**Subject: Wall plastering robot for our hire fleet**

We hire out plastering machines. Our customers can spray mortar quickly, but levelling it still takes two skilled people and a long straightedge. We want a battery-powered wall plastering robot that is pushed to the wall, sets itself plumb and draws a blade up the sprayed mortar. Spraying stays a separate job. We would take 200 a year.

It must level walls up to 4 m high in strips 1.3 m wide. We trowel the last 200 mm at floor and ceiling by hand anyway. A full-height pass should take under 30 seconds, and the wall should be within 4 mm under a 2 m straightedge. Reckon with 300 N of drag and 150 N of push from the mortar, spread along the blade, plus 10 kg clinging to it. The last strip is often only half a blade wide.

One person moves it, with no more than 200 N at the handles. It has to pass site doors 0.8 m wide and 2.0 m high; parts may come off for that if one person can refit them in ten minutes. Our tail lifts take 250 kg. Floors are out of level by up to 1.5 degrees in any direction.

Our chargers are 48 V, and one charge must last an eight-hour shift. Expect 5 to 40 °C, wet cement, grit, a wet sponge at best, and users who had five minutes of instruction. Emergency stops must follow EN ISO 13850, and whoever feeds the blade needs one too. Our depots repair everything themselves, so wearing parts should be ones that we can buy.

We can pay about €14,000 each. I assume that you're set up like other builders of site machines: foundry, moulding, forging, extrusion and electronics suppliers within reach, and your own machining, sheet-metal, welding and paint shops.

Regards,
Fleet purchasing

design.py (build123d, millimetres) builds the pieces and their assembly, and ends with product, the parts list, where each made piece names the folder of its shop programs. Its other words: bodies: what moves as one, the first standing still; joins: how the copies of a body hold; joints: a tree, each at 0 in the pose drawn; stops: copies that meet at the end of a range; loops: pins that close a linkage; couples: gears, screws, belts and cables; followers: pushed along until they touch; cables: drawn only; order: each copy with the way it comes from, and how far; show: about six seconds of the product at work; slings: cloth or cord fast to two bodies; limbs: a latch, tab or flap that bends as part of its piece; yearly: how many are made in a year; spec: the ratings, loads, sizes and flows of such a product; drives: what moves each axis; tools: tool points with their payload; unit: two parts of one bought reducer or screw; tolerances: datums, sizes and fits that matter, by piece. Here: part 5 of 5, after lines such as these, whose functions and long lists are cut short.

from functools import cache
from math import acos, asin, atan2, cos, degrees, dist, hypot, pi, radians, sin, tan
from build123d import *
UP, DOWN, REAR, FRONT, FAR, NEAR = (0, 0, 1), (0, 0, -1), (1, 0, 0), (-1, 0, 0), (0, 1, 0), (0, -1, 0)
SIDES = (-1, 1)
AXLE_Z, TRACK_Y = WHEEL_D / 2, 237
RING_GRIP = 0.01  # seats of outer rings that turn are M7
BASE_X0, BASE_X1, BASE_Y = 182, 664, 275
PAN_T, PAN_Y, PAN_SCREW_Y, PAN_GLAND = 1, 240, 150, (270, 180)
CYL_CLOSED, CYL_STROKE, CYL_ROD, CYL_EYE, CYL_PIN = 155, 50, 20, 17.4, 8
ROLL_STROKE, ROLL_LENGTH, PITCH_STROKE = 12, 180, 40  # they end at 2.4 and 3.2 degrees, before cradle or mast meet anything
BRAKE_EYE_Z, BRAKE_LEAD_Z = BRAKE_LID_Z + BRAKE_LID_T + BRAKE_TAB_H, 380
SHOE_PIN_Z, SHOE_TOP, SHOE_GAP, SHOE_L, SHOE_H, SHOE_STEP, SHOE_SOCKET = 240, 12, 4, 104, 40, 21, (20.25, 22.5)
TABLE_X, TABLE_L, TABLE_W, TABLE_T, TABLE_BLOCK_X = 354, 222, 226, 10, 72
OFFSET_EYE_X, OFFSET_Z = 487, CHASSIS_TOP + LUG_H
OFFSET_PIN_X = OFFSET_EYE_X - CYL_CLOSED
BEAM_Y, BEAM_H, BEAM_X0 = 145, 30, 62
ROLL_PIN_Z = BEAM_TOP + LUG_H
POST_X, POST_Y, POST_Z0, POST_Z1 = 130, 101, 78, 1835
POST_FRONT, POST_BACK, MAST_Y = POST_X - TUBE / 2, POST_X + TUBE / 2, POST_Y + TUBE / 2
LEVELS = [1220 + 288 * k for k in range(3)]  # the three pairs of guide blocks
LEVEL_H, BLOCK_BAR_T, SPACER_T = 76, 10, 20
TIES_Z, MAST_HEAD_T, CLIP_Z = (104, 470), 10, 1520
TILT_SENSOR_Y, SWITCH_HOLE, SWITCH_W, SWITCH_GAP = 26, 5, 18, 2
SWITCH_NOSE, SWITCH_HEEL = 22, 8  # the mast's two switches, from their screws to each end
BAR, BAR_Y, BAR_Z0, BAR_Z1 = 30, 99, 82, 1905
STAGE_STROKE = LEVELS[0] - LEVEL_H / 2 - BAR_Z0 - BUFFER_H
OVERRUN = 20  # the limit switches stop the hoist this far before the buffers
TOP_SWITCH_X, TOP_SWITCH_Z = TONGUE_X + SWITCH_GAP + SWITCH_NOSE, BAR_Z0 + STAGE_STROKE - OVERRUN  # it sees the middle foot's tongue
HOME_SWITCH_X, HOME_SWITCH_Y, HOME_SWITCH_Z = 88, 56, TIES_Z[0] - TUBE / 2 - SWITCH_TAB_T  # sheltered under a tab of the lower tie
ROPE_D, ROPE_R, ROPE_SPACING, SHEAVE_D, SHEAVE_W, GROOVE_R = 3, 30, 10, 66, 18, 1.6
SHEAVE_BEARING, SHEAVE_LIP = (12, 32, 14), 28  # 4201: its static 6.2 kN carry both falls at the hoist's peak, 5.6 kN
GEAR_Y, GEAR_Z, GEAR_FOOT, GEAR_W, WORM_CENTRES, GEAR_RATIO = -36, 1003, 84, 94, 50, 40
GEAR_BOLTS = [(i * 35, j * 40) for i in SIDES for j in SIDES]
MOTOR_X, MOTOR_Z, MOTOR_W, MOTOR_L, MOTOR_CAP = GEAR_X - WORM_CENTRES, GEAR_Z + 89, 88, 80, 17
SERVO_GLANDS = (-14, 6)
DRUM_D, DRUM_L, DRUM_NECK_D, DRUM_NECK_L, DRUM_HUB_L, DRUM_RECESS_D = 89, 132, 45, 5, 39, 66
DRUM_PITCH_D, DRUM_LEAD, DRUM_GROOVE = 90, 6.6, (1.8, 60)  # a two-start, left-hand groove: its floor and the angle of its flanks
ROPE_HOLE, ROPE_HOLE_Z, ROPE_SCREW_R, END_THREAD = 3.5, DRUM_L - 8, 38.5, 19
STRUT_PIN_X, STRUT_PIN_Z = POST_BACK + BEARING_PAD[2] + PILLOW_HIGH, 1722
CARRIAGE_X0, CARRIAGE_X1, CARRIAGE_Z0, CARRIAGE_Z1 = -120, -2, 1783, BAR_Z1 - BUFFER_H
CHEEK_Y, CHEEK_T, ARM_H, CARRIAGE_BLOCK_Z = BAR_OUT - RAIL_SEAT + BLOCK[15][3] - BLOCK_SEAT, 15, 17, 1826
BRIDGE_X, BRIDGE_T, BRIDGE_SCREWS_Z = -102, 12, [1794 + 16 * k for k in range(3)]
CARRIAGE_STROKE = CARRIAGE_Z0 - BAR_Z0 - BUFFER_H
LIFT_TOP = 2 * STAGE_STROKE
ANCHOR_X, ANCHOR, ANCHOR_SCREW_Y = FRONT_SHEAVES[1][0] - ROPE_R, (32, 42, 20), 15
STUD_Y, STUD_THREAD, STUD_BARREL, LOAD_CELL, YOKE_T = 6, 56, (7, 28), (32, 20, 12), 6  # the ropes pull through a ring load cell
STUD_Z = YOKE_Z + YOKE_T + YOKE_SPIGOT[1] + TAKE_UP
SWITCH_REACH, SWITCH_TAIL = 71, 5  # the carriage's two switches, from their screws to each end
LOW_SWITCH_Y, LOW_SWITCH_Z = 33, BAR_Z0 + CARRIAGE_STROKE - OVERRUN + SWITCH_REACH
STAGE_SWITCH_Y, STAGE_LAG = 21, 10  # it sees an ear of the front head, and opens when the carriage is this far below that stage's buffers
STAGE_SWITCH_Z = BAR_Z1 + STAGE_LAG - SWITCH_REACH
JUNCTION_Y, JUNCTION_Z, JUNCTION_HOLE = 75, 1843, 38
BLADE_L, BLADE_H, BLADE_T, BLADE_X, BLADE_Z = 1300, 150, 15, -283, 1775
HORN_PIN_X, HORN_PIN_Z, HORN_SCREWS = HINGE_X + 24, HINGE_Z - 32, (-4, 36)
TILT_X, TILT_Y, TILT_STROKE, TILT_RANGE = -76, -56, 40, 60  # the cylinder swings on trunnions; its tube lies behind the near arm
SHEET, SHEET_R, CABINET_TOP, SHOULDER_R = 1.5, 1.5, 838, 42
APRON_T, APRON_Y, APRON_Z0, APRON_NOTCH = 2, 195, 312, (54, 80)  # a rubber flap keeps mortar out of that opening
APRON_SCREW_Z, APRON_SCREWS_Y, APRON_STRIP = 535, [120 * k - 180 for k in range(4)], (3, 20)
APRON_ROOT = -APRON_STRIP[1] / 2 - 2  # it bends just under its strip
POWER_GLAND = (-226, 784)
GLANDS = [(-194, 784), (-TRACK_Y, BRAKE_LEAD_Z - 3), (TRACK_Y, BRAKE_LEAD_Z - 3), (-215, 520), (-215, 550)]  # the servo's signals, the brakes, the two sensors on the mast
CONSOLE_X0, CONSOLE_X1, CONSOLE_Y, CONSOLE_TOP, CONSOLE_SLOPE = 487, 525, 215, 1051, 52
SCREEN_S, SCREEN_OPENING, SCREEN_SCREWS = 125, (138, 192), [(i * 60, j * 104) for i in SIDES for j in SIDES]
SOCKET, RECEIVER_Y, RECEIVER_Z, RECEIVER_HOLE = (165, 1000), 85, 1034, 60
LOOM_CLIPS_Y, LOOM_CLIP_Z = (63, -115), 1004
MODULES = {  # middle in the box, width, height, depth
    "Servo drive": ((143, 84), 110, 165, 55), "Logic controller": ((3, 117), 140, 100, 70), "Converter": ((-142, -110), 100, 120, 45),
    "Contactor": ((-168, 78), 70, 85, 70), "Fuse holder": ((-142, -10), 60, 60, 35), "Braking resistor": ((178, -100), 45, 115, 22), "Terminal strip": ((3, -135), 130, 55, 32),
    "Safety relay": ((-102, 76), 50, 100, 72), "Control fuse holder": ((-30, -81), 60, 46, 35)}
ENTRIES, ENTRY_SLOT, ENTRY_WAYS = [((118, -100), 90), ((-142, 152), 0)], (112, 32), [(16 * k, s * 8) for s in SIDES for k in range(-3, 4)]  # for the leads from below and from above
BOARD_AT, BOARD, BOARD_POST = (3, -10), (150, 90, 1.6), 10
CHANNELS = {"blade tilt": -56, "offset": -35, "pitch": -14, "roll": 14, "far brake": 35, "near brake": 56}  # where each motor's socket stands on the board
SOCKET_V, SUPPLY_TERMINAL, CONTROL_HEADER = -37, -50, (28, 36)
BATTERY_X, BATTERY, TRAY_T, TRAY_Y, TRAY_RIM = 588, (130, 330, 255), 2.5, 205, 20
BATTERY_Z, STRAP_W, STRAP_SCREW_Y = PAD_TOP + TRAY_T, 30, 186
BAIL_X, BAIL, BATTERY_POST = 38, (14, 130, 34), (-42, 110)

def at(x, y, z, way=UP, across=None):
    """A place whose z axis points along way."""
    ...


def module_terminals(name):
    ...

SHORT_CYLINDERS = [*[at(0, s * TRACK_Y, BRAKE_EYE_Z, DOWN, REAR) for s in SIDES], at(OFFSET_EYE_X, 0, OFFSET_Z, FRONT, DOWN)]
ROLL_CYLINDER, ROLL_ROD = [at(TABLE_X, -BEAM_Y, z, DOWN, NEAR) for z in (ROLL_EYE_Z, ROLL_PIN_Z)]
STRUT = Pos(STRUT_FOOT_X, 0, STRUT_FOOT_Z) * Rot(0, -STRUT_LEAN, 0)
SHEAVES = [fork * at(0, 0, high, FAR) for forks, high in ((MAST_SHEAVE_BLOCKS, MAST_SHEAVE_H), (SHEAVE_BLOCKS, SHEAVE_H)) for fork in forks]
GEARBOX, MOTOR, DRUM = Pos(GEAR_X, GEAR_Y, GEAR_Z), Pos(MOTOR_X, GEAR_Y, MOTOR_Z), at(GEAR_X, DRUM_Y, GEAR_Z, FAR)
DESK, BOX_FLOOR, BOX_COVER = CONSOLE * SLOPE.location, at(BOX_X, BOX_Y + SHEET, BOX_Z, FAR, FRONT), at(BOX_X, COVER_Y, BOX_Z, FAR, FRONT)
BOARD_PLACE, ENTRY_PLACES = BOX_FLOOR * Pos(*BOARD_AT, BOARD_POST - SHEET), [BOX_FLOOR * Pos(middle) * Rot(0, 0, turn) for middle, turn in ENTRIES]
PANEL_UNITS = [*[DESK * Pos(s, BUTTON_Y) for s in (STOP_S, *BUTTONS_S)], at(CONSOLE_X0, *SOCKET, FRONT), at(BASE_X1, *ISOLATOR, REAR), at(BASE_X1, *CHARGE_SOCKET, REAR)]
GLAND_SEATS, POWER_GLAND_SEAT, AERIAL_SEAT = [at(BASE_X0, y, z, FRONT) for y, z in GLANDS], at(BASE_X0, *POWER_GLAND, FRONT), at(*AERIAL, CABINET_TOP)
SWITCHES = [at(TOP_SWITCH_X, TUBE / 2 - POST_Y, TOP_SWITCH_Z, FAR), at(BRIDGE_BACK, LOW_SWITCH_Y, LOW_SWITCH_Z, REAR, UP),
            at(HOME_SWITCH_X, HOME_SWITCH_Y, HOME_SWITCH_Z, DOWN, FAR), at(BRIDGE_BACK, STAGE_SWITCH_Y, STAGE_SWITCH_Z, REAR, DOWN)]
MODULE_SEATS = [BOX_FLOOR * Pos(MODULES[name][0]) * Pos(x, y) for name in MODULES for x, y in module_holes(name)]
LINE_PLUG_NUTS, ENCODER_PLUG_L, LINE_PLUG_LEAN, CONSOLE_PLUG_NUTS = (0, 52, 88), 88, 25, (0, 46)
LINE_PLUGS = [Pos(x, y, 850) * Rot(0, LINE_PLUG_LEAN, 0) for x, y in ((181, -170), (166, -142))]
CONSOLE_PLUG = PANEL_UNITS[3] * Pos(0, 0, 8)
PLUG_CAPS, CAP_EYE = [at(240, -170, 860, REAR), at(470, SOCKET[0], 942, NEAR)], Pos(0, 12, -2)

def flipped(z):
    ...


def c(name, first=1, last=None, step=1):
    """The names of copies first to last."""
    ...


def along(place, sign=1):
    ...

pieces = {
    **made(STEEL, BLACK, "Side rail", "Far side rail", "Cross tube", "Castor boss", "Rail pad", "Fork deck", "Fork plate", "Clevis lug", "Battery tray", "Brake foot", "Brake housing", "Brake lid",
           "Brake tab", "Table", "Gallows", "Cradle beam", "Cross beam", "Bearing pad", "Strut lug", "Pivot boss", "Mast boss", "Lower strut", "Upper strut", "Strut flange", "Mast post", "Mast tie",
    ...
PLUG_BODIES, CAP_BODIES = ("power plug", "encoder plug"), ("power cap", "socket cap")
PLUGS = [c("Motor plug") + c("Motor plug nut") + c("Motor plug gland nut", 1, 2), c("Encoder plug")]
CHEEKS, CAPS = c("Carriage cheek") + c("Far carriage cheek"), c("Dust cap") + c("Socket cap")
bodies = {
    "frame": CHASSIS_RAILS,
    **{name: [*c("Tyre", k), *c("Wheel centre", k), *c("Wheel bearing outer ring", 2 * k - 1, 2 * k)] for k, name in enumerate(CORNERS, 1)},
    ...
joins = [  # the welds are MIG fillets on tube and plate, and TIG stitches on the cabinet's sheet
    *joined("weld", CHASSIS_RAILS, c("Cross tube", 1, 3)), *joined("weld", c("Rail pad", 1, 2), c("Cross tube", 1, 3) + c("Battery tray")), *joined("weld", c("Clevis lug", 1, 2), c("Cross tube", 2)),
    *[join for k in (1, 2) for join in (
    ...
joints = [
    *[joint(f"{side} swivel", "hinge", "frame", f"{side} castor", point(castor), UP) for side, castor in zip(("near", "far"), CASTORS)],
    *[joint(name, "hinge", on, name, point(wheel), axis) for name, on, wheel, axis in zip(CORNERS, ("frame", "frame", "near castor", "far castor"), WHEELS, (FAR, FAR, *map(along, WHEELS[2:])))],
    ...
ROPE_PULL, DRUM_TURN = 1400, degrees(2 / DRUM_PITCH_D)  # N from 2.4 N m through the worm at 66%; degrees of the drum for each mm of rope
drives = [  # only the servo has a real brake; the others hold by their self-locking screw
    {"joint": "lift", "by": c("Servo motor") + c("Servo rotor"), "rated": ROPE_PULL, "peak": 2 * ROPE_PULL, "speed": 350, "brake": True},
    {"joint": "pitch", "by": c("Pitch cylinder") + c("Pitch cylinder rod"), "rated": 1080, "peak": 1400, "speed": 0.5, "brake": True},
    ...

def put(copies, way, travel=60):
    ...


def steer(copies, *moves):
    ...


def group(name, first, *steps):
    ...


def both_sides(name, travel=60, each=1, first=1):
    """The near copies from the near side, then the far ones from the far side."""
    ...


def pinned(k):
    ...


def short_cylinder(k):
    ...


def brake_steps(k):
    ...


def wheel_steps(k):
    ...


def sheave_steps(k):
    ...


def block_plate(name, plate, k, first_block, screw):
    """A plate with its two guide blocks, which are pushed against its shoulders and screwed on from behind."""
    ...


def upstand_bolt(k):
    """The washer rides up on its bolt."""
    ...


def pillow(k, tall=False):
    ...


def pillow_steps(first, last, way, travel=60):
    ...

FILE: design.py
def head_steps(name, sheave, k, *more):
    """A stage's head plate, with its sheave and its two blocks."""
    return [group(name.lower(), c(name), *sheave_steps(sheave), put(c("Head block", 2 * k - 1, 2 * k), DOWN, 20), put(c("Head block screw", 2 * k - 1, 2 * k), UP, 30), *more),
            put([f"@{name.lower()}"], UP, 80), put(c("End plate screw", 8 * k - 7, 8 * k - 4), UP, 30)]


def front_bar_steps(k, name, way):
    """Each front bar finds its place in its own three blocks, before the end plates tie the two together."""
    return [group(name.lower(), c(name), put(c("Stage rail", k + 2), REAR), put(c("Stage rail screw", 30 * k + 31, 30 * k + 60), REAR, 30),
                  put(c("Carriage rail", k), way), put(c("Carriage rail screw", 30 * k - 29, 30 * k), way, 30)), put([f"@{name.lower()}"], UP, 1850)]


UP_STRUT, DOWN_STRUT, OFF_DESK, UNDER_DESK, UP_CABINET = along(STRUT), along(STRUT, -1), along(DESK), along(DESK, -1), (0, 0, -760)
order = [  # each weldment is coated before anything is screwed to it; reeving the ropes and laying the leads have no step here
    # Chassis, brakes and wheels
    {"put": c("Side rail")}, put(c("Castor boss"), UP), put(c("Cross tube", 1, 3), FAR), put(c("Far side rail"), FAR), put(c("Castor boss", 2), UP), put(c("Fork deck", 1, 2), DOWN),
    put(c("Fork plate", 1, 4), DOWN), put(c("Clevis lug", 1, 2), UP), put(c("Rail pad", 1, 2), UP), put(c("Battery tray"), UP),
    put(c("Clinch nut", 11, 12), DOWN, 10), put(c("Pan rivet nut", 1, 6), DOWN, 20),
    put(c("Tube plug", 1, 2), FRONT, 20), put(c("Tube plug", 3, 4), REAR, 20),
    group("floor pan", c("Floor pan"), put(c("Gland", 6), DOWN, 20), put(c("Gland nut", 7), UP, 15)), put(["@floor pan"], DOWN), put(c("Pan screw", 1, 6), DOWN, 20), *brake_steps(1), *brake_steps(2),
    *[put(c("Castor stem", k) + c("Castor fork", k), DOWN) for k in (1, 2)], *[step for k in range(1, 5) for step in wheel_steps(k)],
    # Offset table and cradle
    put(c("Table rail", 1, 2), UP), put(c("Table rail screw", 1, 10), UP, 30), put(c("Guide block", 15, 16), FRONT, 290), put(c("Guide block", 13, 14), FRONT, 150),
    group("table", c("Table"), put(c("Gallows", 1, 2), UP), put(c("Clevis lug", 3, 4), DOWN), put(short_cylinder(3), DOWN), *pinned(6), put(pillow(1), UP), put(pillow(2), UP), *pillow_steps(1, 4, UP)),
    put(["@table"], UP, 100), put(c("Table block screw", 1, 16), UP, 30), *pinned(5),
    group("cradle", c("Cross beam", 1, 2), put(c("Pivot boss"), FRONT), put(c("Pivot boss", 2), REAR), put(c("Strut lug", 1, 2), UP), put(c("Cradle beam", 1, 2), DOWN), put(c("Bearing pad", 1, 2), UP),
          put(c("Clevis lug", 5, 6), UP), put(c("Beam plug", 1, 2), FRONT, 20), put(pillow(3), UP), put(pillow(4), UP), *pillow_steps(5, 8, UP)),
    steer(["@cradle"], (0, 0, 100), (0, -36, 0), (0, 0, 200)), put(c("Pivot shaft"), REAR, 350), put(c("Boss set screw", 1, 2) + c("Ring set screw", 1, 2), UP),
    put(c("Roll cylinder") + c("Roll cylinder rod"), NEAR, 100), *pinned(7), *pinned(8),
    put(c("Pitch cylinder") + c("Pitch cylinder rod"), UP), put(c("Strut foot pin"), NEAR), put(c("Strut foot nut"), FAR, 20),
    # Cabinet
    group("console", c("Console body"), put(c("Console hood"), UP), put(c("Handle backing", 1, 2), UNDER_DESK, 20)),
    group("door", c("Door"), put(c("Latch body") + c("Latch handle"), NEAR), put(c("Latch screw with thread lock", 1, 2), FAR, 20)),
    group("box", c("Electrics box"), put(c("Board standoff", 1, 6) + c("Module clinch nut", 1, len(MODULE_SEATS)), NEAR, 20)),
    group("cabinet", c("Cabinet shell"), put(c("Cover standoff", 1, 12), NEAR, 20), put(["@box"], NEAR), put(c("Hinge lug", 1, 2), FAR), put(c("Cabinet front"), FRONT), put(c("Cabinet back"), REAR),
          put(c("Clinch nut", 1, 6), FRONT, 10), put(c("Clinch nut", 7, 10), REAR, 10), put(c("Door stop"), FAR), put(["@console"], UP),
          steer(c("Remote receiver") + c("Loom clip", 1, 2), (12, 0, 0), UP_CABINET), put(c("Receiver screw", 1, 2) + c("Loom clip screw", 1, 2), FRONT, 20), steer(c("Loom clip nut", 1, 2), (15, 0, 0), UP_CABINET),
          put(c("Handle", 1, 2), OFF_DESK), *[steer(c("Handle screw", 2 * k - 1, 2 * k), [19 * v for v in UNDER_DESK], (0, -s * 50, 0), UP_CABINET) for k, s in enumerate(SIDES, 1)],
          put(c("Blanking plug", 1, 2), FRONT, 15),
          put(c("Touch screen") + c("Screen glass"), OFF_DESK), put(c("Screen screw", 1, 4), UNDER_DESK, 15),
          put(c("Emergency stop button") + c("Push button", 1, 2), OFF_DESK), put(c("Panel nut", 1, 3), UNDER_DESK, 32),
          put(c("Carriage socket") + c("Carriage plug") + c("Carriage plug nut", 1, 2), FRONT), steer(c("Panel nut", 4), (32, 0, 0), (0, -40, 0), UP_CABINET),
          put(c("Isolator") + c("Charging socket"), REAR), put(c("Panel nut", 5, 6), FRONT, 32), put(c("Gland", 1, 5) + c("Power gland"), FRONT, 20), put(c("Gland nut", 1, 5) + c("Power gland nut"), REAR, 15),
          put(c("Aerial"), UP, 20), put(c("Gland nut", 6), DOWN, 15), put(c("Cable entry", 1, 2), FAR, 110),
          put(c("Driver board") + [f"{name}-1" for name in MODULES], FAR, 110), put(c("Board screw", 1, 6) + c("Module screw", 1, len(MODULE_SEATS)), FAR, 110),
          put(["@door"], NEAR), put(c("Door washer", 1, 2), FAR, 30), *[steer(c("Door pin", k), (0, 0, -s * 15), (0, 40, 0), (0, 0, -500)) for k, s in enumerate(SIDES, 1)],
          put(c("Latch cam"), FAR, 20), put(c("Latch cam screw"), FAR, 20), put(c("Upstand", 1, 2), DOWN, 30), *both_sides("Skirt screw", 20, 5)),
    put(["@cabinet"], UP, 800), *[step for k in range(1, 5) for step in upstand_bolt(k)], put(c("Bellows"), UP_STRUT, 220),
    put(c("Apron"), UP, 100), put(c("Apron strip"), FRONT, 20), put(c("Apron screw", 1, 4), FRONT, 20),
    steer(c("Battery"), (0, 0, 22), (160, 0, 0)), group("strap", c("Battery strap"), put(c("Battery cushion"), DOWN, 270)), steer(["@strap"], (0, 0, 40), (160, 0, 0)),
    steer(c("Strap screw", 1, 2), (0, 0, 30), (160, 0, 0)), put(c("Battery hatch"), REAR), put(c("Hatch screw", 1, 6), REAR, 20),
    group("lower strut", c("Lower strut"), put(c("Strut flange"), UP_STRUT)), put(["@lower strut"], UP_STRUT, 170), put(c("Strut cross bolt"), NEAR, 70), put(c("Strut cross nut"), FAR, 25),
    # Mast
    group("hoist", c("Gearbox case") + c("Gearbox seal", 1, 2) + c("Worm wheel") + c("Worm"),
          group("drum shaft", c("Drum shaft"), put(c("Drum key"), REAR, 20)), put(["@drum shaft"], FAR, 140), put(c("Hoist spacer"), FRONT), put(c("Hoist plate"), FRONT),
          put(c("Gearbox bolt", 1, 4), FRONT), *[steer(c("Gearbox nut", k), (15, 0, 0), (0, y, 0)) for k, (y, _) in enumerate(GEAR_BOLTS, 1)],
          put(c("Rope drum"), FAR), *both_sides("End washer", 110), *both_sides("Drum screw with thread lock", 120),
          put(c("Servo motor") + c("Servo brake and encoder") + c("Servo rotor"), UP), put(c("Motor screw", 1, 4), UP, 110)),
    group("middle stage", c("Middle bar", 1, 2), put(c("Dowel", 1, 6), FRONT, 20), put(c("Stage rail", 1, 2), REAR), put(c("Stage rail screw", 1, 60), REAR, 30),
          *[step for k in (1, 2, 3) for step in (block_plate(f"cross plate {k}", "Cross plate", k, 2 * k + 5, "Middle block screw"), put([f"@cross plate {k}"], FRONT))], put(c("Cross plate screw", 1, 12), FRONT, 30),
          *[step for k, level in enumerate(LEVELS, 1) for step in (block_plate(f"spacer plate {k}", "Spacer plate", k, 2 * k - 1, "Mast block screw"), put([f"@spacer plate {k}"], UP, BAR_Z1 + LEVEL_H - level))],
          *head_steps("Middle head", 4, 1), group("middle foot", c("Middle foot"), *sheave_steps(3), put(c("Buffer", 1, 2), UP, 20)), put(["@middle foot"], DOWN, 80), put(c("End plate screw", 5, 8), DOWN, 30)),

    group("carriage", c("Carriage bridge"), put(c("Rope anchor") + c("Lower limit switch") + c("Stage switch") + c("Junction box"), REAR), put(c("Inclinometer", 2), FRONT),
          put(c("Anchor screw", 1, 2) + c("Box screw", 5, 6), FRONT), put(c("Switch screw", 3, 4) + c("Switch screw", 7, 8) + c("Box screw", 3, 4), REAR),
          put(c("Rope stud", 1, 2), UP), put(c("Load cell"), DOWN, 40), put(c("Rope yoke"), DOWN, 30), put(c("Rope stud nut", 1, 2), DOWN, 20),
          group("tilt drive", c("Tilt cylinder") + c("Tilt encoder") + c("Tilt cylinder rod"),
                *[step for k, way, back in ((1, NEAR, FAR), (2, FAR, NEAR)) for step in (group(f"trunnion {k}", c("Trunnion lug", k), put(c("Link bush", k), back, 20)), put([f"@trunnion {k}"], way, 20))]),
          put(["@tilt drive"], REAR, 200), put(c("Tilt motor screw", 1, 4), FRONT, 30),
          *[step for k, way, back in ((1, NEAR, FAR), (2, FAR, NEAR)) for step in (
              group(f"cheek {k}", [CHEEKS[k - 1]], put(c("Hinge bush", k) + c("Carriage block", k), back, 30), put(c("Carriage block screw", 4 * k - 3, 4 * k), way, 30)),
              put(c("Bridge shim", k), way, 20), put([f"@cheek {k}"], way), put(c("Bridge screw", 3 * k - 2, 3 * k), way, 30))], put(c("Cable clip", 3), DOWN, 20), put(c("Clip screw", 3), DOWN, 20)),
    group("mast", c("Mast post"), put(c("Mast boss"), NEAR, 70), put(c("Mast tie", 1, 2), FAR), put(c("Mast post", 2), FAR), put(c("Mast boss", 2), FAR, 70), put(c("Block bar", 1, 3), FRONT),
          put(c("Bearing pad", 3, 4) + c("Post sleeve", 1, 4), REAR), put(c("Mast head"), UP), put(c("Switch tab"), DOWN, 20), put(c("Mast rivet nut", 1, 2), REAR, 20), put(c("Switch rivet nut", 1, 2), FAR, 20),
          put(c("Home switch"), DOWN, 30), put(c("Switch screw", 5, 6), DOWN, 30),
          *sheave_steps(1), *sheave_steps(2), put(c("Stop bolt lock nut", 1, 2), UP), *[put(c("Stop bolt", k) + c("Stop bolt pad", k), UP, 80) for k in (1, 2)],
          put(c("Upper limit switch"), FAR, 30), put(c("Switch screw", 1, 2), FAR, 30),
          put(c("Inclinometer") + c("Cable clip", 1, 2), REAR), put(c("Box screw", 1, 2) + c("Clip screw", 1, 2), REAR, 30), put(pillow(1, True), REAR), put(pillow(2, True), REAR), *pillow_steps(9, 12, REAR, 100),
          put(["@hoist"], REAR), put(c("Hoist bolt", 1, 4), REAR, 70), put(c("Hoist nut", 1, 4), FRONT, 15), put(["@middle stage"], FRONT, 150), put(c("Spacer screw", 1, 12), REAR),
          *front_bar_steps(1, "Near front bar", NEAR), *front_bar_steps(2, "Far front bar", FAR), *head_steps("Front head", 6, 2, put(c("Buffer", 7, 10), DOWN, 20), put(c("Tie screw"), NEAR, 15)),
          put(["@carriage"], DOWN, 1900), group("front foot", c("Front foot"), *sheave_steps(5), put(c("Buffer", 3, 6), UP, 20)), put(["@front foot"], DOWN, 80), put(c("End plate screw", 13, 16), DOWN, 30),
          # The ropes' plain ends are threaded from the carriage to the drum, and clamped there
          put(c("Rope set screw", 1, 2), FAR, 15), group("guard", c("Drum guard"), put(c("Guard end"), FAR), put(c("Guard arm"), FRONT)), put(["@guard"], FAR, 150), put(c("Guard screw", 1, 2), FAR, 30)),
    put(["@mast"], FRONT, 500), put(c("Pivot shaft", 2), NEAR, 340), put(c("Boss set screw", 4, 5), FRONT, 200), put(c("Ring set screw", 3, 4), UP, 30),
    # Strut, blade and leads
    group("upper strut", c("Upper strut"), put(c("Pivot boss", 3), NEAR), put(c("Strut flange", 2), DOWN_STRUT)), put(["@upper strut"], along(STRUT * Rot(0, 90, 0)), 200), put(c("Strut shaft"), NEAR, 250),
    put(c("Boss set screw", 3), UP_STRUT, 30), put(c("Ring set screw", 5, 6), REAR, 30), put(c("Strut plug"), UP_STRUT, 20),
    *[step for k in range(1, 5) for step in (put(c("Flange bolt", k), UP_STRUT, 40), put(c("Flange nut", k), DOWN_STRUT, 20))],
    group("horn", c("Blade horn"), put(c("Hinge bush", 3), NEAR, 20)),
    group("blade", c("Blade plate"), put(c("Blade lug", 1, 2), REAR), put(["@horn"], REAR), put(c("Lug screw", 1, 6), FRONT, 30), put(c("Lower strip"), DOWN), put(c("Strip screw with thread lock", 1, 9), DOWN, 30),
          put(c("Upper strip"), UP), put(c("Strip screw with thread lock", 10, 18), UP, 30)),
    put(["@blade"], FRONT, 100), *both_sides("Hinge pin", 40), put(c("Link pin"), NEAR, 45), put(c("Link pin nut"), FAR, 20),
    *[put(plug, NEAR, 150) for plug in reversed(PLUGS)], put(CAPS, FAR, 30),
    group("cover", c("Box cover"), put(c("Cover gasket"), NEAR, 20)), put(["@cover"], FAR), put(c("Cover screw", 1, 12), FAR, 20),
]


# ---------------------------------------------------------------- rope and wiring

LOOM_Y, ENTRY_Y, ROOF_Z, WALL_X = 267, 125, 800, 225  # wires run behind the box's cover, up to its floor, under the cabinet's top, and along its front wall
BLACK_LEAD, RED_LEAD, GREY_LEAD, PALE_LEAD = "black rubber", "red plastic", "grey plastic", "light grey plastic"


def through(body, spot, way):
    return [body, [round(v, 2) for v in Vector(spot)], [round(v, 4) for v in Vector(way).normalized()]]


def run(d, *stretches):
    """Straight runs with bends of over three diameters. A stretch is a body and its corners."""
    corners = [(body, Vector(spot)) for body, *spots in stretches for spot in spots]
    legs = [b - a for (_, a), (_, b) in zip(corners, corners[1:])]
    points = [through(*corners[0], legs[0])]
    for (body, spot), before, after in zip(corners[1:], legs, legs[1:]):
        back = max(1, 3.2 * d * tan(radians(before.get_angle(after)) / 2))
        points += [through(body, spot - before.normalized() * back, before), through(body, spot + after.normalized() * back, after)]
    return points + [through(*corners[-1], legs[-1])]


def coil(body, r, pitch, *spine):
    """A helix round a curve, four points to the turn."""
    line = Spline(*spine)
    quarters = 4 * round(line.length / pitch)
    points = []
    for k in range(quarters + 1):
        ahead = line % (k / quarters)
        out = ahead.cross(Vector(FAR)).normalized().rotate(Axis((0, 0, 0), ahead), 90 * k)
        points.append(through(body, line @ (k / quarters) + out * r, ahead.cross(out) * 2 * pi * r + ahead * pitch))
    return points


def wrap(body, place, r, first, last, rise=0):
    """Rope round a sheave or drum, from one angle to another; rise is along its axis for each turn."""
    way = 1 if last > first else -1
    spots = [place * Rot(0, 0, angle) * Pos(r, 0, rise * abs(angle - first) / 360) for angle in range(first, last + way, way * 45)]
    return [through(body, spot.position, spot.y_axis.direction * way * 2 * pi * r + place.z_axis.direction * rise) for spot in spots]


def cable(d, finish, points):
    return {"d": d, "finish": finish, "through": points}


def lead(d, finish, *stretches):
    return cable(d, finish, run(d, *stretches))


def wire(d, finish, start, end, *between):
    """Within the frame, from one terminal to another."""
    return lead(d, finish, ("frame", *start, *between, *reversed(end)))


def port(place, out=30):
    """Where a lead leaves a part, and its first corner."""
    return [place.position, (place * Pos(0, 0, out)).position]


def terminal(name, k):
    middle, _, _, deep = MODULES[name]
    place = BOX_FLOOR * Pos(middle) * Pos(*module_terminals(name)[k], deep - 6)
    return port(place, LOOM_Y - place.position.Y)


def socket(u, v, high=9):
    """An upright socket on the driver board."""
    place = BOARD_PLACE * Pos(u, v, BOARD[2] + high)
    return port(place, LOOM_Y - place.position.Y)


def channel(name):
    return socket(CHANNELS[name], SOCKET_V)


def inlet(side):
    mouth, corner = port(BOARD_PLACE * at(SUPPLY_TERMINAL + side * 2.5, BOARD[1] / 2 - 2, BOARD[2] + 4, FAR), 18)
    return [mouth, corner, (corner.X, LOOM_Y, corner.Z)]


def entry(k, way):
    """From the cabinet into the box, through one way of the lower or the upper cable entry."""
    x, _, z = (ENTRY_PLACES[k] * Pos(ENTRY_WAYS[way])).position
    return [(x, ENTRY_Y, z), (x, LOOM_Y, z)]


def into_box(way, end):
    return [*entry(0, way), *reversed(end)]


def to_roof(place):
    """From the back of a unit in the console, down through the cabinet's top."""
    back, corner = port(place, 24)
    return [back, corner, (corner.X, corner.Y, ROOF_Z)]


def controller(k):
    return terminal("Logic controller", k)


def drive_terminal(k):
    return terminal("Servo drive", k)


def strip(k):
    return terminal("Terminal strip", k)


def relay(k):
    return terminal("Safety relay", k)


def control_fuse(k):
    return terminal("Control fuse holder", k)


def servo_leads(k, d, y, z):
    """From the motor to its in-line plug, and from there through a gland to the drive."""
    plug, long = LINE_PLUGS[k], (LINE_PLUG_NUTS[-1] + 16, ENCODER_PLUG_L)[k]
    gland, bend = port(MOTOR * at(MOTOR_W / 2 + 6, SERVO_GLANDS[k], MOTOR_L + MOTOR_CAP / 2, REAR), 33)
    return [lead(d, BLACK_LEAD, ("mast", gland, bend, (bend.X - 3, -104 + 10 * k, 1075)), (PLUG_BODIES[k], *reversed(port(plug * Pos(0, 0, long), 50)))),
            lead(d, BLACK_LEAD, (PLUG_BODIES[k], *port(plug * flipped(0), 25)), ("frame", (122, plug.position.Y + 10, z + 10), (122, y, z), (WALL_X + 12 - 12 * k, y, z), (WALL_X + 12 - 12 * k, ENTRY_Y, z),
                                                                                   *into_box(6 + 7 * k, drive_terminal(2 * k))))]


def brake_lead(s, name, way, *inside):
    y, z = s * TRACK_Y, GLANDS[2][1]
    return lead(5, PALE_LEAD, ("frame", (44, y, BRAKE_LEAD_Z), (66, y, BRAKE_LEAD_Z), (112, y, z - 16), (146, y, z), *inside, *into_box(way, channel(name))))


def mast_lead(d, gland, way, end, *on_mast):
    """Down between the posts, round the near one, and in a slack loop to its gland."""
    (y, z), down = GLANDS[gland], on_mast[-1][1]
    return lead(d, BLACK_LEAD, ("mast", *on_mast, (POST_X, down, z + 90), (POST_BACK + 6, down, z + 60), (POST_BACK + 6, -135, z + 60), (95, -165, z + 40)),
                ("frame", (95, y, z), (WALL_X - 10, y, z), (WALL_X - 10, ENTRY_Y, z), *into_box(way, end)))


def rope(s, turns):
    """One of the two ropes. Of the turns drawn, three stay on the drum when the carriage is down."""
    groove, end = Pos(0, s * ROPE_SPACING / 2), 180 - round(360 * turns)
    hole = DRUM * Rot(0, 0, end) * Pos(0, 0, ROPE_HOLE_Z)
    return cable(ROPE_D, "steel", [
        through("carriage", (ANCHOR_X, s * STUD_Y, STUD_Z + STUD_BARREL[1]), UP),
        *[spot for body, k, last in (("front stage", 5, 360), ("front stage", 4, 0), ("middle stage", 3, 360), ("middle stage", 2, 0)) for spot in wrap(body, groove * at(*SHEAVES[k].position, FAR), ROPE_R, 180, last)],
        *wrap("mast", groove * SHEAVES[1], ROPE_R, 180, 270), *wrap("mast", groove * SHEAVES[0], ROPE_R, 270, 360),
        *wrap("mast", DRUM * Pos(0, 0, ROPE_HOLE_Z - turns * DRUM_LEAD), DRUM_PITCH_D / 2, 180, end + 45, DRUM_LEAD),
        through("mast", (hole * Rot(0, 0, 10) * Pos(DRUM_PITCH_D / 2, 0)).position, -(hole * Rot(0, 0, 10)).y_axis.direction),
        *[through(body, (hole * Pos(r, 0)).position, -hole.x_axis.direction) for body, r in (("mast", ROPE_SCREW_R), ("drum", DRUM_RECESS_D / 2 - 5))]])


CLIP_X, CLIP_Y, COIL_Y, UNDER_BLOCK = POST_BACK + 6, POST_Y + 12, -184, (12 - CHEEK_Y - CHEEK_T / 2, CARRIAGE_Z0 - 6)
coiled_lead = [
    *run(6, ("carriage", (-76, 85, JUNCTION_Z - 25), (-76, 85, UNDER_BLOCK[1]), (-118, 85, UNDER_BLOCK[1]), (-118, *UNDER_BLOCK), (10, *UNDER_BLOCK),
             (6, UNDER_BLOCK[0], CARRIAGE_Z1), (4, COIL_Y + 8, CARRIAGE_Z1), (0, COIL_Y + 8, 1735))),
    *coil("mast", 16, 10, (10, COIL_Y, 1700), (10, COIL_Y, 1560), (14, COIL_Y, 1430), (40, COIL_Y, 1366), (87, COIL_Y, 1344), (132, COIL_Y + 10, 1374), (148, -155, 1450)),
    *run(6, ("mast", (CLIP_X, -CLIP_Y, CLIP_Z - 15), (CLIP_X, -CLIP_Y, CLIP_Z + 30), (CLIP_X, CLIP_Y, CLIP_Z + 30), (CLIP_X, CLIP_Y, CLIP_Z - 80))),
    *coil("mast", 16, 16, (176, CLIP_Y + 12, 1366), (260, CLIP_Y + 12, 1202), (302, CLIP_Y + 12, 1108)),
    *run(6, ("frame", (352, 145, 1050), *reversed(port(CONSOLE_PLUG * Pos(0, 0, CONSOLE_PLUG_NUTS[-1] + 16), 35))))]

PLUS, MINUS = [port(Pos(BATTERY_X + BATTERY_POST[0], s * BATTERY_POST[1], BATTERY_Z + BATTERY[2] + 12), 50) for s in (1, -1)]
HOME_PORT = port(SWITCHES[2] * at(SWITCH_HEEL, 0, SWITCH_W / 2, REAR), 17)
LOOM_X, LOOM_LOOPS = CONSOLE_X0 + SHEET + 6, [y - 12 for y in LOOM_CLIPS_Y]


def rear_wall(k, side):
    return port(PANEL_UNITS[k] * Pos(0, side * 4.5) * flipped(-30), 40)


# Rails
#   48 V: battery (35 Ah, 50 A from its BMS) > 40 A fuse > isolator > terminal strip, 6 mm2. The charging socket has a 15 A fuse, ahead of the isolator.
#   48 V drive, 20 A, 40 A peak: strip > contactor pole 1 > servo drive, which has the braking resistor.
#   24 V, 20 A: strip > 15 A fuse > converter > strip, 2.5 mm2 as far as the next fuse. All returns meet on the strip.
#   24 V control: strip > control fuse holder. 2 A for controller, screen and receiver (0.7 A) and 2 A for safety relay and contactor's coil (0.5 A), on cores of 0.5 mm2;
#     1 A for the controller's sensor terminals, which feed all switches, inclinometers, load cell and position transmitters (0.3 A), on cores of 0.14 mm2 or more.
#   24 V motor, 9.2 A with all six at their rating, 12 A with all at their bridges' limits: strip > contactor pole 2 > driver board, which has a 15 A blade fuse.
# Who drives or reads what
#   Servo motor: servo drive, by the thick lead, 4 x 2.5 mm2, and its four-pole SP21 plug. Its encoder (4 cores) and its brake (2): servo drive, by the thin lead and its eight-pole M12 plug.
#     The drive hangs on the controller's RS-485, and stops when that is silent for 50 ms.
#   Brake, offset, roll and pitch cylinders: one bridge each on the driver board, by plugged five-core leads that bring their position back; the board passes it to the controller.
#   Tilt cylinder: the sixth bridge, by the console socket, the coiled lead and the junction box. Load cell, stage switch and the carriage's inclinometer: controller, the same way; ten of the twelve poles are used.
#   Upper limit switch, by a lead down the mast, and lower limit switch, by the coiled lead: the servo drive's own limit inputs.
#   The mast's inclinometer, by a lead down the mast, and home switch, by a lead through the floor pan: controller. Start button, screen and the receiver's commands: controller. There is no fan.
# Stop circuit
#   Each of the safety relay's two channels runs through one contact of the stop button and one stop contact of the receiver. Those open when whoever feeds the blade presses the remote's stop, or its signal is lost.
#   One contact of the relay feeds the contactor's coil, which cuts both motor rails; two feed the drive's safe torque off, and the servo's brake falls in. The controller is only told.
#   Nothing is live again until the lower push button resets the relay, through the contactor's mirror contact.
# Interlocks
#   The controller takes the weight that belongs to each height off the load cell's reading: 187 N of carriage and blade, 241 N more above the hand-over of the front stage (lift 0),
#     and 231 N more above that of the middle stage (lift 1065). It weighs the clinging mortar before each move.
#   The hoist ramps at 0.5 m/s2, and creeps at 40 mm/s within 15 of each hand-over, up and down; there either weight is allowed. The jolt is then 50 N in the ropes, and 200 N on the stop bolts' pads.
#   Going up, it stops when what is left of the reading rises 200 N over that of the moment before (a ceiling or a snag), or passes 500 N.
#   Going down, it stops when 100 N are missing (a slack rope, or a stage that sticks), when the stage switch opens above the front stage's hand-over, or the home switch stays open below the middle stage's.
#     The carriage is then within 30 of the stage, a drop of 7 J for each stage, and creeps back up to carry it.
#   In the service setting, with the stages on their prop, it expects the weight of the carriage alone, and brings that down at 40 mm/s until the lower limit switch stops it.
#   The stages leave the mast only with both brakes on and the mast plumb within half a degree. The brakes stay on until home switch and stage switch are both closed at lift 0.
# Keeping the blade in its plane
#   Fully raised, the stages give 9 to the mortar's push, and bars and rails bow 7 for each 10 K. The carriage's inclinometer, less the mast's, reads that bend as a slope.
#   The offset follows it by 0.6 x slope x the carriage's distance from the mast's blocks, which leaves 1.4 of the push and 0.6 for each 10 K. Above lift 1065 a pass runs at 150 mm/s, so that it keeps up.
# A lead of several cores ends at one terminal, and the ties that hold the loom aren't drawn
cables = [
    rope(1, 9), rope(-1, 9.5), cable(6, BLACK_LEAD, coiled_lead), *servo_leads(0, 9.5, *POWER_GLAND), *servo_leads(1, 7, *GLANDS[0]),
    lead(4, BLACK_LEAD, ("carriage", (-90, JUNCTION_Y, JUNCTION_Z + 25), (-90, JUNCTION_Y, 1885), (BRIDGE_X, 42, 1885), (BRIDGE_X, -20, 1885)), ("tilt cylinder", (-90, TILT_Y + 5, 1885))),
    lead(4, BLACK_LEAD, ("carriage", (-119, 88, JUNCTION_Z + 19), (-119, 88, 1885), (-80, 88, 1885), (-80, 88, JUNCTION_Z + 25))),
    lead(3, BLACK_LEAD, ("carriage", (-90, STAGE_SWITCH_Y, STAGE_SWITCH_Z - SWITCH_TAIL), (-90, STAGE_SWITCH_Y, 1826), (-90, JUNCTION_Y - JUNCTION_HOLE + 6, 1826))),
    lead(3, BLACK_LEAD, ("carriage", (-84, LOW_SWITCH_Y, LOW_SWITCH_Z + SWITCH_TAIL), (-84, LOW_SWITCH_Y, 1826), (-84, JUNCTION_Y - JUNCTION_HOLE + 6, 1826))),
    lead(3, BLACK_LEAD, ("carriage", (-70, 12, CARRIAGE_Z0 - 6), (-70, 60, CARRIAGE_Z0 - 6), (-70, 60, JUNCTION_Z - 25))),
    brake_lead(-1, "near brake", 2, (WALL_X - 10, -TRACK_Y, GLANDS[1][1]), (WALL_X - 10, -TRACK_Y, 472), (WALL_X - 10, ENTRY_Y, 472)),
    brake_lead(1, "far brake", 7, (297, TRACK_Y, GLANDS[2][1]), (297, ENTRY_Y, GLANDS[2][1])),
    lead(5, GREY_LEAD, ("offset cylinder", *port(SHORT_CYLINDERS[2] * at(36, -20, 28, NEAR), 25)), ("frame", (459, 190, 289), (459, 190, 385), (313, 190, 385), (313, ENTRY_Y, 385), *into_box(0, channel("offset")))),
    lead(5, GREY_LEAD, ("roll cylinder", *port(ROLL_CYLINDER * at(25, 20, 28, FAR), 50)), ("frame", (250, -100, 488), (250, ENTRY_Y, 488), *into_box(10, channel("roll")))),
    lead(5, GREY_LEAD, ("pitch cylinder", *port(STRUT * at(-31, 33, 48, FAR), 40)), ("frame", *into_box(3, channel("pitch")))),
    mast_lead(5, 4, 12, controller(12), (POST_FRONT + 11, 0, LEVELS[2] - 19), (POST_FRONT + 11, 0, LEVELS[2] - 60), (POST_X, -56, LEVELS[2] - 130)),
    mast_lead(4, 3, 11, drive_terminal(5), (TOP_SWITCH_X, -72, TOP_SWITCH_Z - SWITCH_W / 2)),
    lead(4, BLACK_LEAD, ("mast", *HOME_PORT, (POST_BACK + 5, HOME_PORT[1].Y, HOME_PORT[1].Z), (POST_BACK + 5, HOME_SWITCH_Y, 170)),
         ("frame", (190, HOME_SWITCH_Y, 210), (PAN_GLAND[0], HOME_SWITCH_Y, 215), (*PAN_GLAND, 215), (*PAN_GLAND, 390), (PAN_GLAND[0], ENTRY_Y, 390), (PAN_GLAND[0], ENTRY_Y, 440), *into_box(8, controller(8)))),
    wire(8, RED_LEAD, PLUS, terminal("Fuse holder", 0), *entry(1, 4)), wire(8, RED_LEAD, rear_wall(4, -1), terminal("Fuse holder", 4), (592, 60, 732), *entry(1, 2)),
    wire(8, RED_LEAD, rear_wall(4, 1), strip(0), (533, -60, 748), *entry(1, 12), (490, LOOM_Y, 560)), wire(8, BLACK_LEAD, MINUS, strip(5), (517, 60, 660), *entry(1, 6)),
    wire(8, RED_LEAD, strip(1), terminal("Contactor", 5), (505, LOOM_Y, 590)), wire(8, RED_LEAD, terminal("Contactor", 4), drive_terminal(9), (480, LOOM_Y, 655)),
    wire(8, BLACK_LEAD, strip(11), drive_terminal(8)), wire(6, GREY_LEAD, drive_terminal(4), terminal("Braking resistor", 1)),
    wire(4, RED_LEAD, rear_wall(5, -1), terminal("Fuse holder", 1), *entry(1, 1)),
    wire(4, BLACK_LEAD, rear_wall(5, 1), port(at(BATTERY_X + BATTERY_POST[0] + 10, -BATTERY_POST[1], BATTERY_Z + BATTERY[2] + 6, REAR), 20)),
    wire(4, RED_LEAD, strip(2), terminal("Fuse holder", 3)), wire(4, RED_LEAD, terminal("Fuse holder", 2), terminal("Converter", 1)),
    wire(4, BLACK_LEAD, strip(6), terminal("Converter", 3), (480, LOOM_Y, 425)), wire(7, GREY_LEAD, terminal("Converter", 7), strip(4)),
    wire(4, RED_LEAD, strip(9), control_fuse(4)), wire(2.5, RED_LEAD, control_fuse(2), controller(7)), wire(2.5, RED_LEAD, control_fuse(1), controller(6)), wire(2.5, RED_LEAD, control_fuse(0), relay(2)),
    wire(2.5, BLACK_LEAD, strip(10), controller(9)), wire(4, RED_LEAD, strip(3), terminal("Contactor", 3), (495, LOOM_Y, 590)),
    wire(4, RED_LEAD, terminal("Contactor", 2), inlet(1)), wire(4, BLACK_LEAD, strip(7), inlet(-1)),
    wire(2.5, BLACK_LEAD, strip(8), relay(1)), wire(2.5, BLACK_LEAD, strip(8), terminal("Contactor", 0), (540, LOOM_Y, 600)),
    wire(5, RED_LEAD, relay(0), terminal("Contactor", 1), (570, LOOM_Y, 615)), wire(4, GREY_LEAD, relay(3), drive_terminal(3), (340, LOOM_Y, 640)), wire(3, GREY_LEAD, relay(7), controller(1)),
    wire(5, GREY_LEAD, controller(11), drive_terminal(6)), wire(2, GREY_LEAD, controller(10), socket(*CONTROL_HEADER)),
    wire(5, GREY_LEAD, to_roof(PANEL_UNITS[3] * Pos(4, 0) * flipped(-30))[:2], channel("blade tilt"), (540, 150, ROOF_Z + 20), (517, ENTRY_Y - 20, ROOF_Z - 10), *entry(1, 13)),
    wire(3, GREY_LEAD, to_roof(PANEL_UNITS[3] * Pos(-4, 4) * flipped(-30)), controller(0), *entry(1, 11)),
    wire(3, GREY_LEAD, to_roof(PANEL_UNITS[3] * Pos(-4, -4) * flipped(-30)), drive_terminal(7), *entry(1, 5)),
    wire(5, RED_LEAD, to_roof(PANEL_UNITS[0] * Pos(0, -4) * flipped(-30)), relay(4), (613, 60, ROOF_Z), *entry(1, 0)),
    *[wire(4, GREY_LEAD, to_roof(PANEL_UNITS[k] * Pos(0, 4) * flipped(-30)), end, (581 + 16 * k, 80, ROOF_Z), *entry(1, 9 - k)) for k, end in ((1, controller(2)), (2, relay(5)))],  # start and reset
    wire(5, RED_LEAD, [(LOOM_X, RECEIVER_Y, RECEIVER_Z - 18), (LOOM_X, RECEIVER_Y, 950), (581, RECEIVER_Y, ROOF_Z)], relay(6), *entry(1, 9)),  # the receiver's stop contacts
    wire(6, GREY_LEAD, to_roof(DESK * Pos(SCREEN_S, 60) * flipped(-18)), controller(4), *entry(1, 10)),
    wire(4, GREY_LEAD, [(LOOM_X, LOOM_LOOPS[0], RECEIVER_Z - 18), (LOOM_X, LOOM_LOOPS[0], 950), (565, LOOM_LOOPS[0], ROOF_Z)], controller(5), *entry(1, 3)),
    wire(3, BLACK_LEAD, [(LOOM_X, RECEIVER_Y - RECEIVER_HOLE - 7, RECEIVER_Z - 8), (LOOM_X, LOOM_LOOPS[1], RECEIVER_Z - 8), (LOOM_X, LOOM_LOOPS[1], 950), (512, LOOM_LOOPS[1], 880), (512, LOOM_LOOPS[1], ROOF_Z)],
         port(AERIAL_SEAT * flipped(-10), CABINET_TOP - 10 - ROOF_Z)),
    lead(2, BLACK_LEAD, ("power plug", (LINE_PLUGS[0] * Pos(11, 0, 50)).position), ("frame", (236, -170, 886)), ("power cap", (PLUG_CAPS[0] * CAP_EYE).position)),  # the dust caps' tethers
    lead(2, BLACK_LEAD, ("frame", (CONSOLE_PLUG * Pos(0, 12.5, 8)).position), ("socket cap", (PLUG_CAPS[1] * CAP_EYE).position)),
]
product = {
    "name": "Wall plastering construction robot",
    "yearly": 200,
    "pieces": pieces,
    "bodies": bodies,
    "joins": joins,
    "joints": joints,
    "drives": drives,
    "tools": [{"on": "Blade plate-1", "at": [BLADE_X - BLADE_T, 0, BLADE_Z + BLADE_H / 2], "payload_kg": 10}],
    "loops": [{"between": ["offset rod", "table"], "at": [OFFSET_PIN_X, 0, OFFSET_Z], "axis": list(FAR)},
              {"between": ["roll rod", "cradle"], "at": [TABLE_X, -BEAM_Y, ROLL_PIN_Z], "axis": list(REAR)},
              {"between": ["strut", "mast"], "at": [STRUT_PIN_X, 0, STRUT_PIN_Z], "axis": list(FAR)},
              {"between": ["tilt rod", "blade"], "at": [HORN_PIN_X, TILT_Y, HORN_PIN_Z], "axis": list(FAR)}],
    # It is the servo that turns worm and drum, and the ropes that move the carriage; the couples are written from the lift backward
    "couples": [{"follows": "drum", "drive": "lift", "ratio": -DRUM_TURN, "cable": True},
                {"follows": "servo rotor", "drive": "drum", "ratio": GEAR_RATIO, "between": ["Worm-1", "Worm wheel-1"], "unit": True}],
    # The cylinders' end switches stop them just short of the ends that are named here
    "stops": [{"joint": name, "at": end, "between": [a, b]} for name, end, a, b in (
        ("lift", -CARRIAGE_STROKE, "Carriage cheek-1", "Buffer-5"), ("front stage", 0, "Buffer-7", "Cross plate-3"),
        ("middle stage", 0, "Middle head-1", "Stop bolt pad-1"), ("middle stage", STAGE_STROKE, "Buffer-1", "Spacer plate-1"),
        ("offset", 0, "Short cylinder rod-3", "Short cylinder-3"), ("offset", CYL_STROKE, "Short cylinder rod-3", "Short cylinder-3"),
        *[("roll rod", s * ROLL_STROKE / 2, "Roll cylinder rod-1", "Roll cylinder-1") for s in SIDES], *[("strut", s * PITCH_STROKE / 2, "Pitch cylinder rod-1", "Pitch cylinder-1") for s in SIDES],
        *[("tilt rod", end, "Tilt cylinder rod-1", "Tilt cylinder-1") for end in (0, TILT_STROKE)],
        ("near brake", SHOE_GAP, "Brake shoe-1", "Tyre-1"), ("far brake", SHOE_GAP, "Brake shoe-2", "Tyre-2"), ("door", 0, "Door-1", "Door stop-1"))],
    # The ropes lift the lightest load first: the carriage climbs to the front stage's buffers and takes it along, and that one then takes the middle stage.
    "followers": [{"joint": "front stage", "between": ["Buffer-9", "Carriage cheek-1"], "toward": -1}, {"joint": "middle stage", "between": ["Cross plate-1", "Buffer-3"], "toward": -1},
                  {"joint": "apron", "between": ["apron", "Pivot shaft-1"], "toward": -1}],
    "slings": [["Bellows-1", "frame", "strut"]],
    "limbs": [{"name": "apron", "of": "Apron-1", "box": [[-1, -APRON_Y - 1, APRON_Z0 - APRON_SCREW_Z - 1], [APRON_T + 1, APRON_Y + 1, APRON_ROOT]],
               "at": [BASE_X0 - APRON_T / 2, 0, APRON_SCREW_Z + APRON_ROOT], "axis": list(FAR), "range": [0, 22]}],
    "tolerances": {"Sheave": {"features": [{"at": [(SHEAVE_BEARING[1] - RING_GRIP) / 2, 0, 0], "size": [RING_GRIP - 0.025, RING_GRIP], "ra": 1.6}]}},  # 32 M7
    "cables": cables,
    "order": order,
    "show": [{"move": {"near brake": SHOE_GAP, "far brake": SHOE_GAP, "lift": -CARRIAGE_STROKE, "pitch": 1.5, "roll": 1}, "seconds": 1.5},
             {"move": {"pitch": 0, "roll": 0, "offset": 40, "blade tilt": 35}, "seconds": 1},
             {"move": {"lift": LIFT_TOP - 3 * OVERRUN}, "seconds": 3.5, "steady": True}, {"move": {"offset": 0, "blade tilt": 0}, "seconds": 0.6},
             {"move": {"lift": 0, "near brake": 0, "far brake": 0}, "seconds": 1.2}],
    "spec": {"grams": 210000, "volts": 48, "watts": 750, "run_hours": 8,
             "loads": [{"on": "Lower strip-1", "newtons": 300, "way": list(DOWN)}, {"on": "Lower strip-1", "newtons": 150, "way": list(REAR)},  # the mortar's drag, and its push
                       {"on": "Handle-1", "newtons": 200, "way": list(FRONT)}]},
}
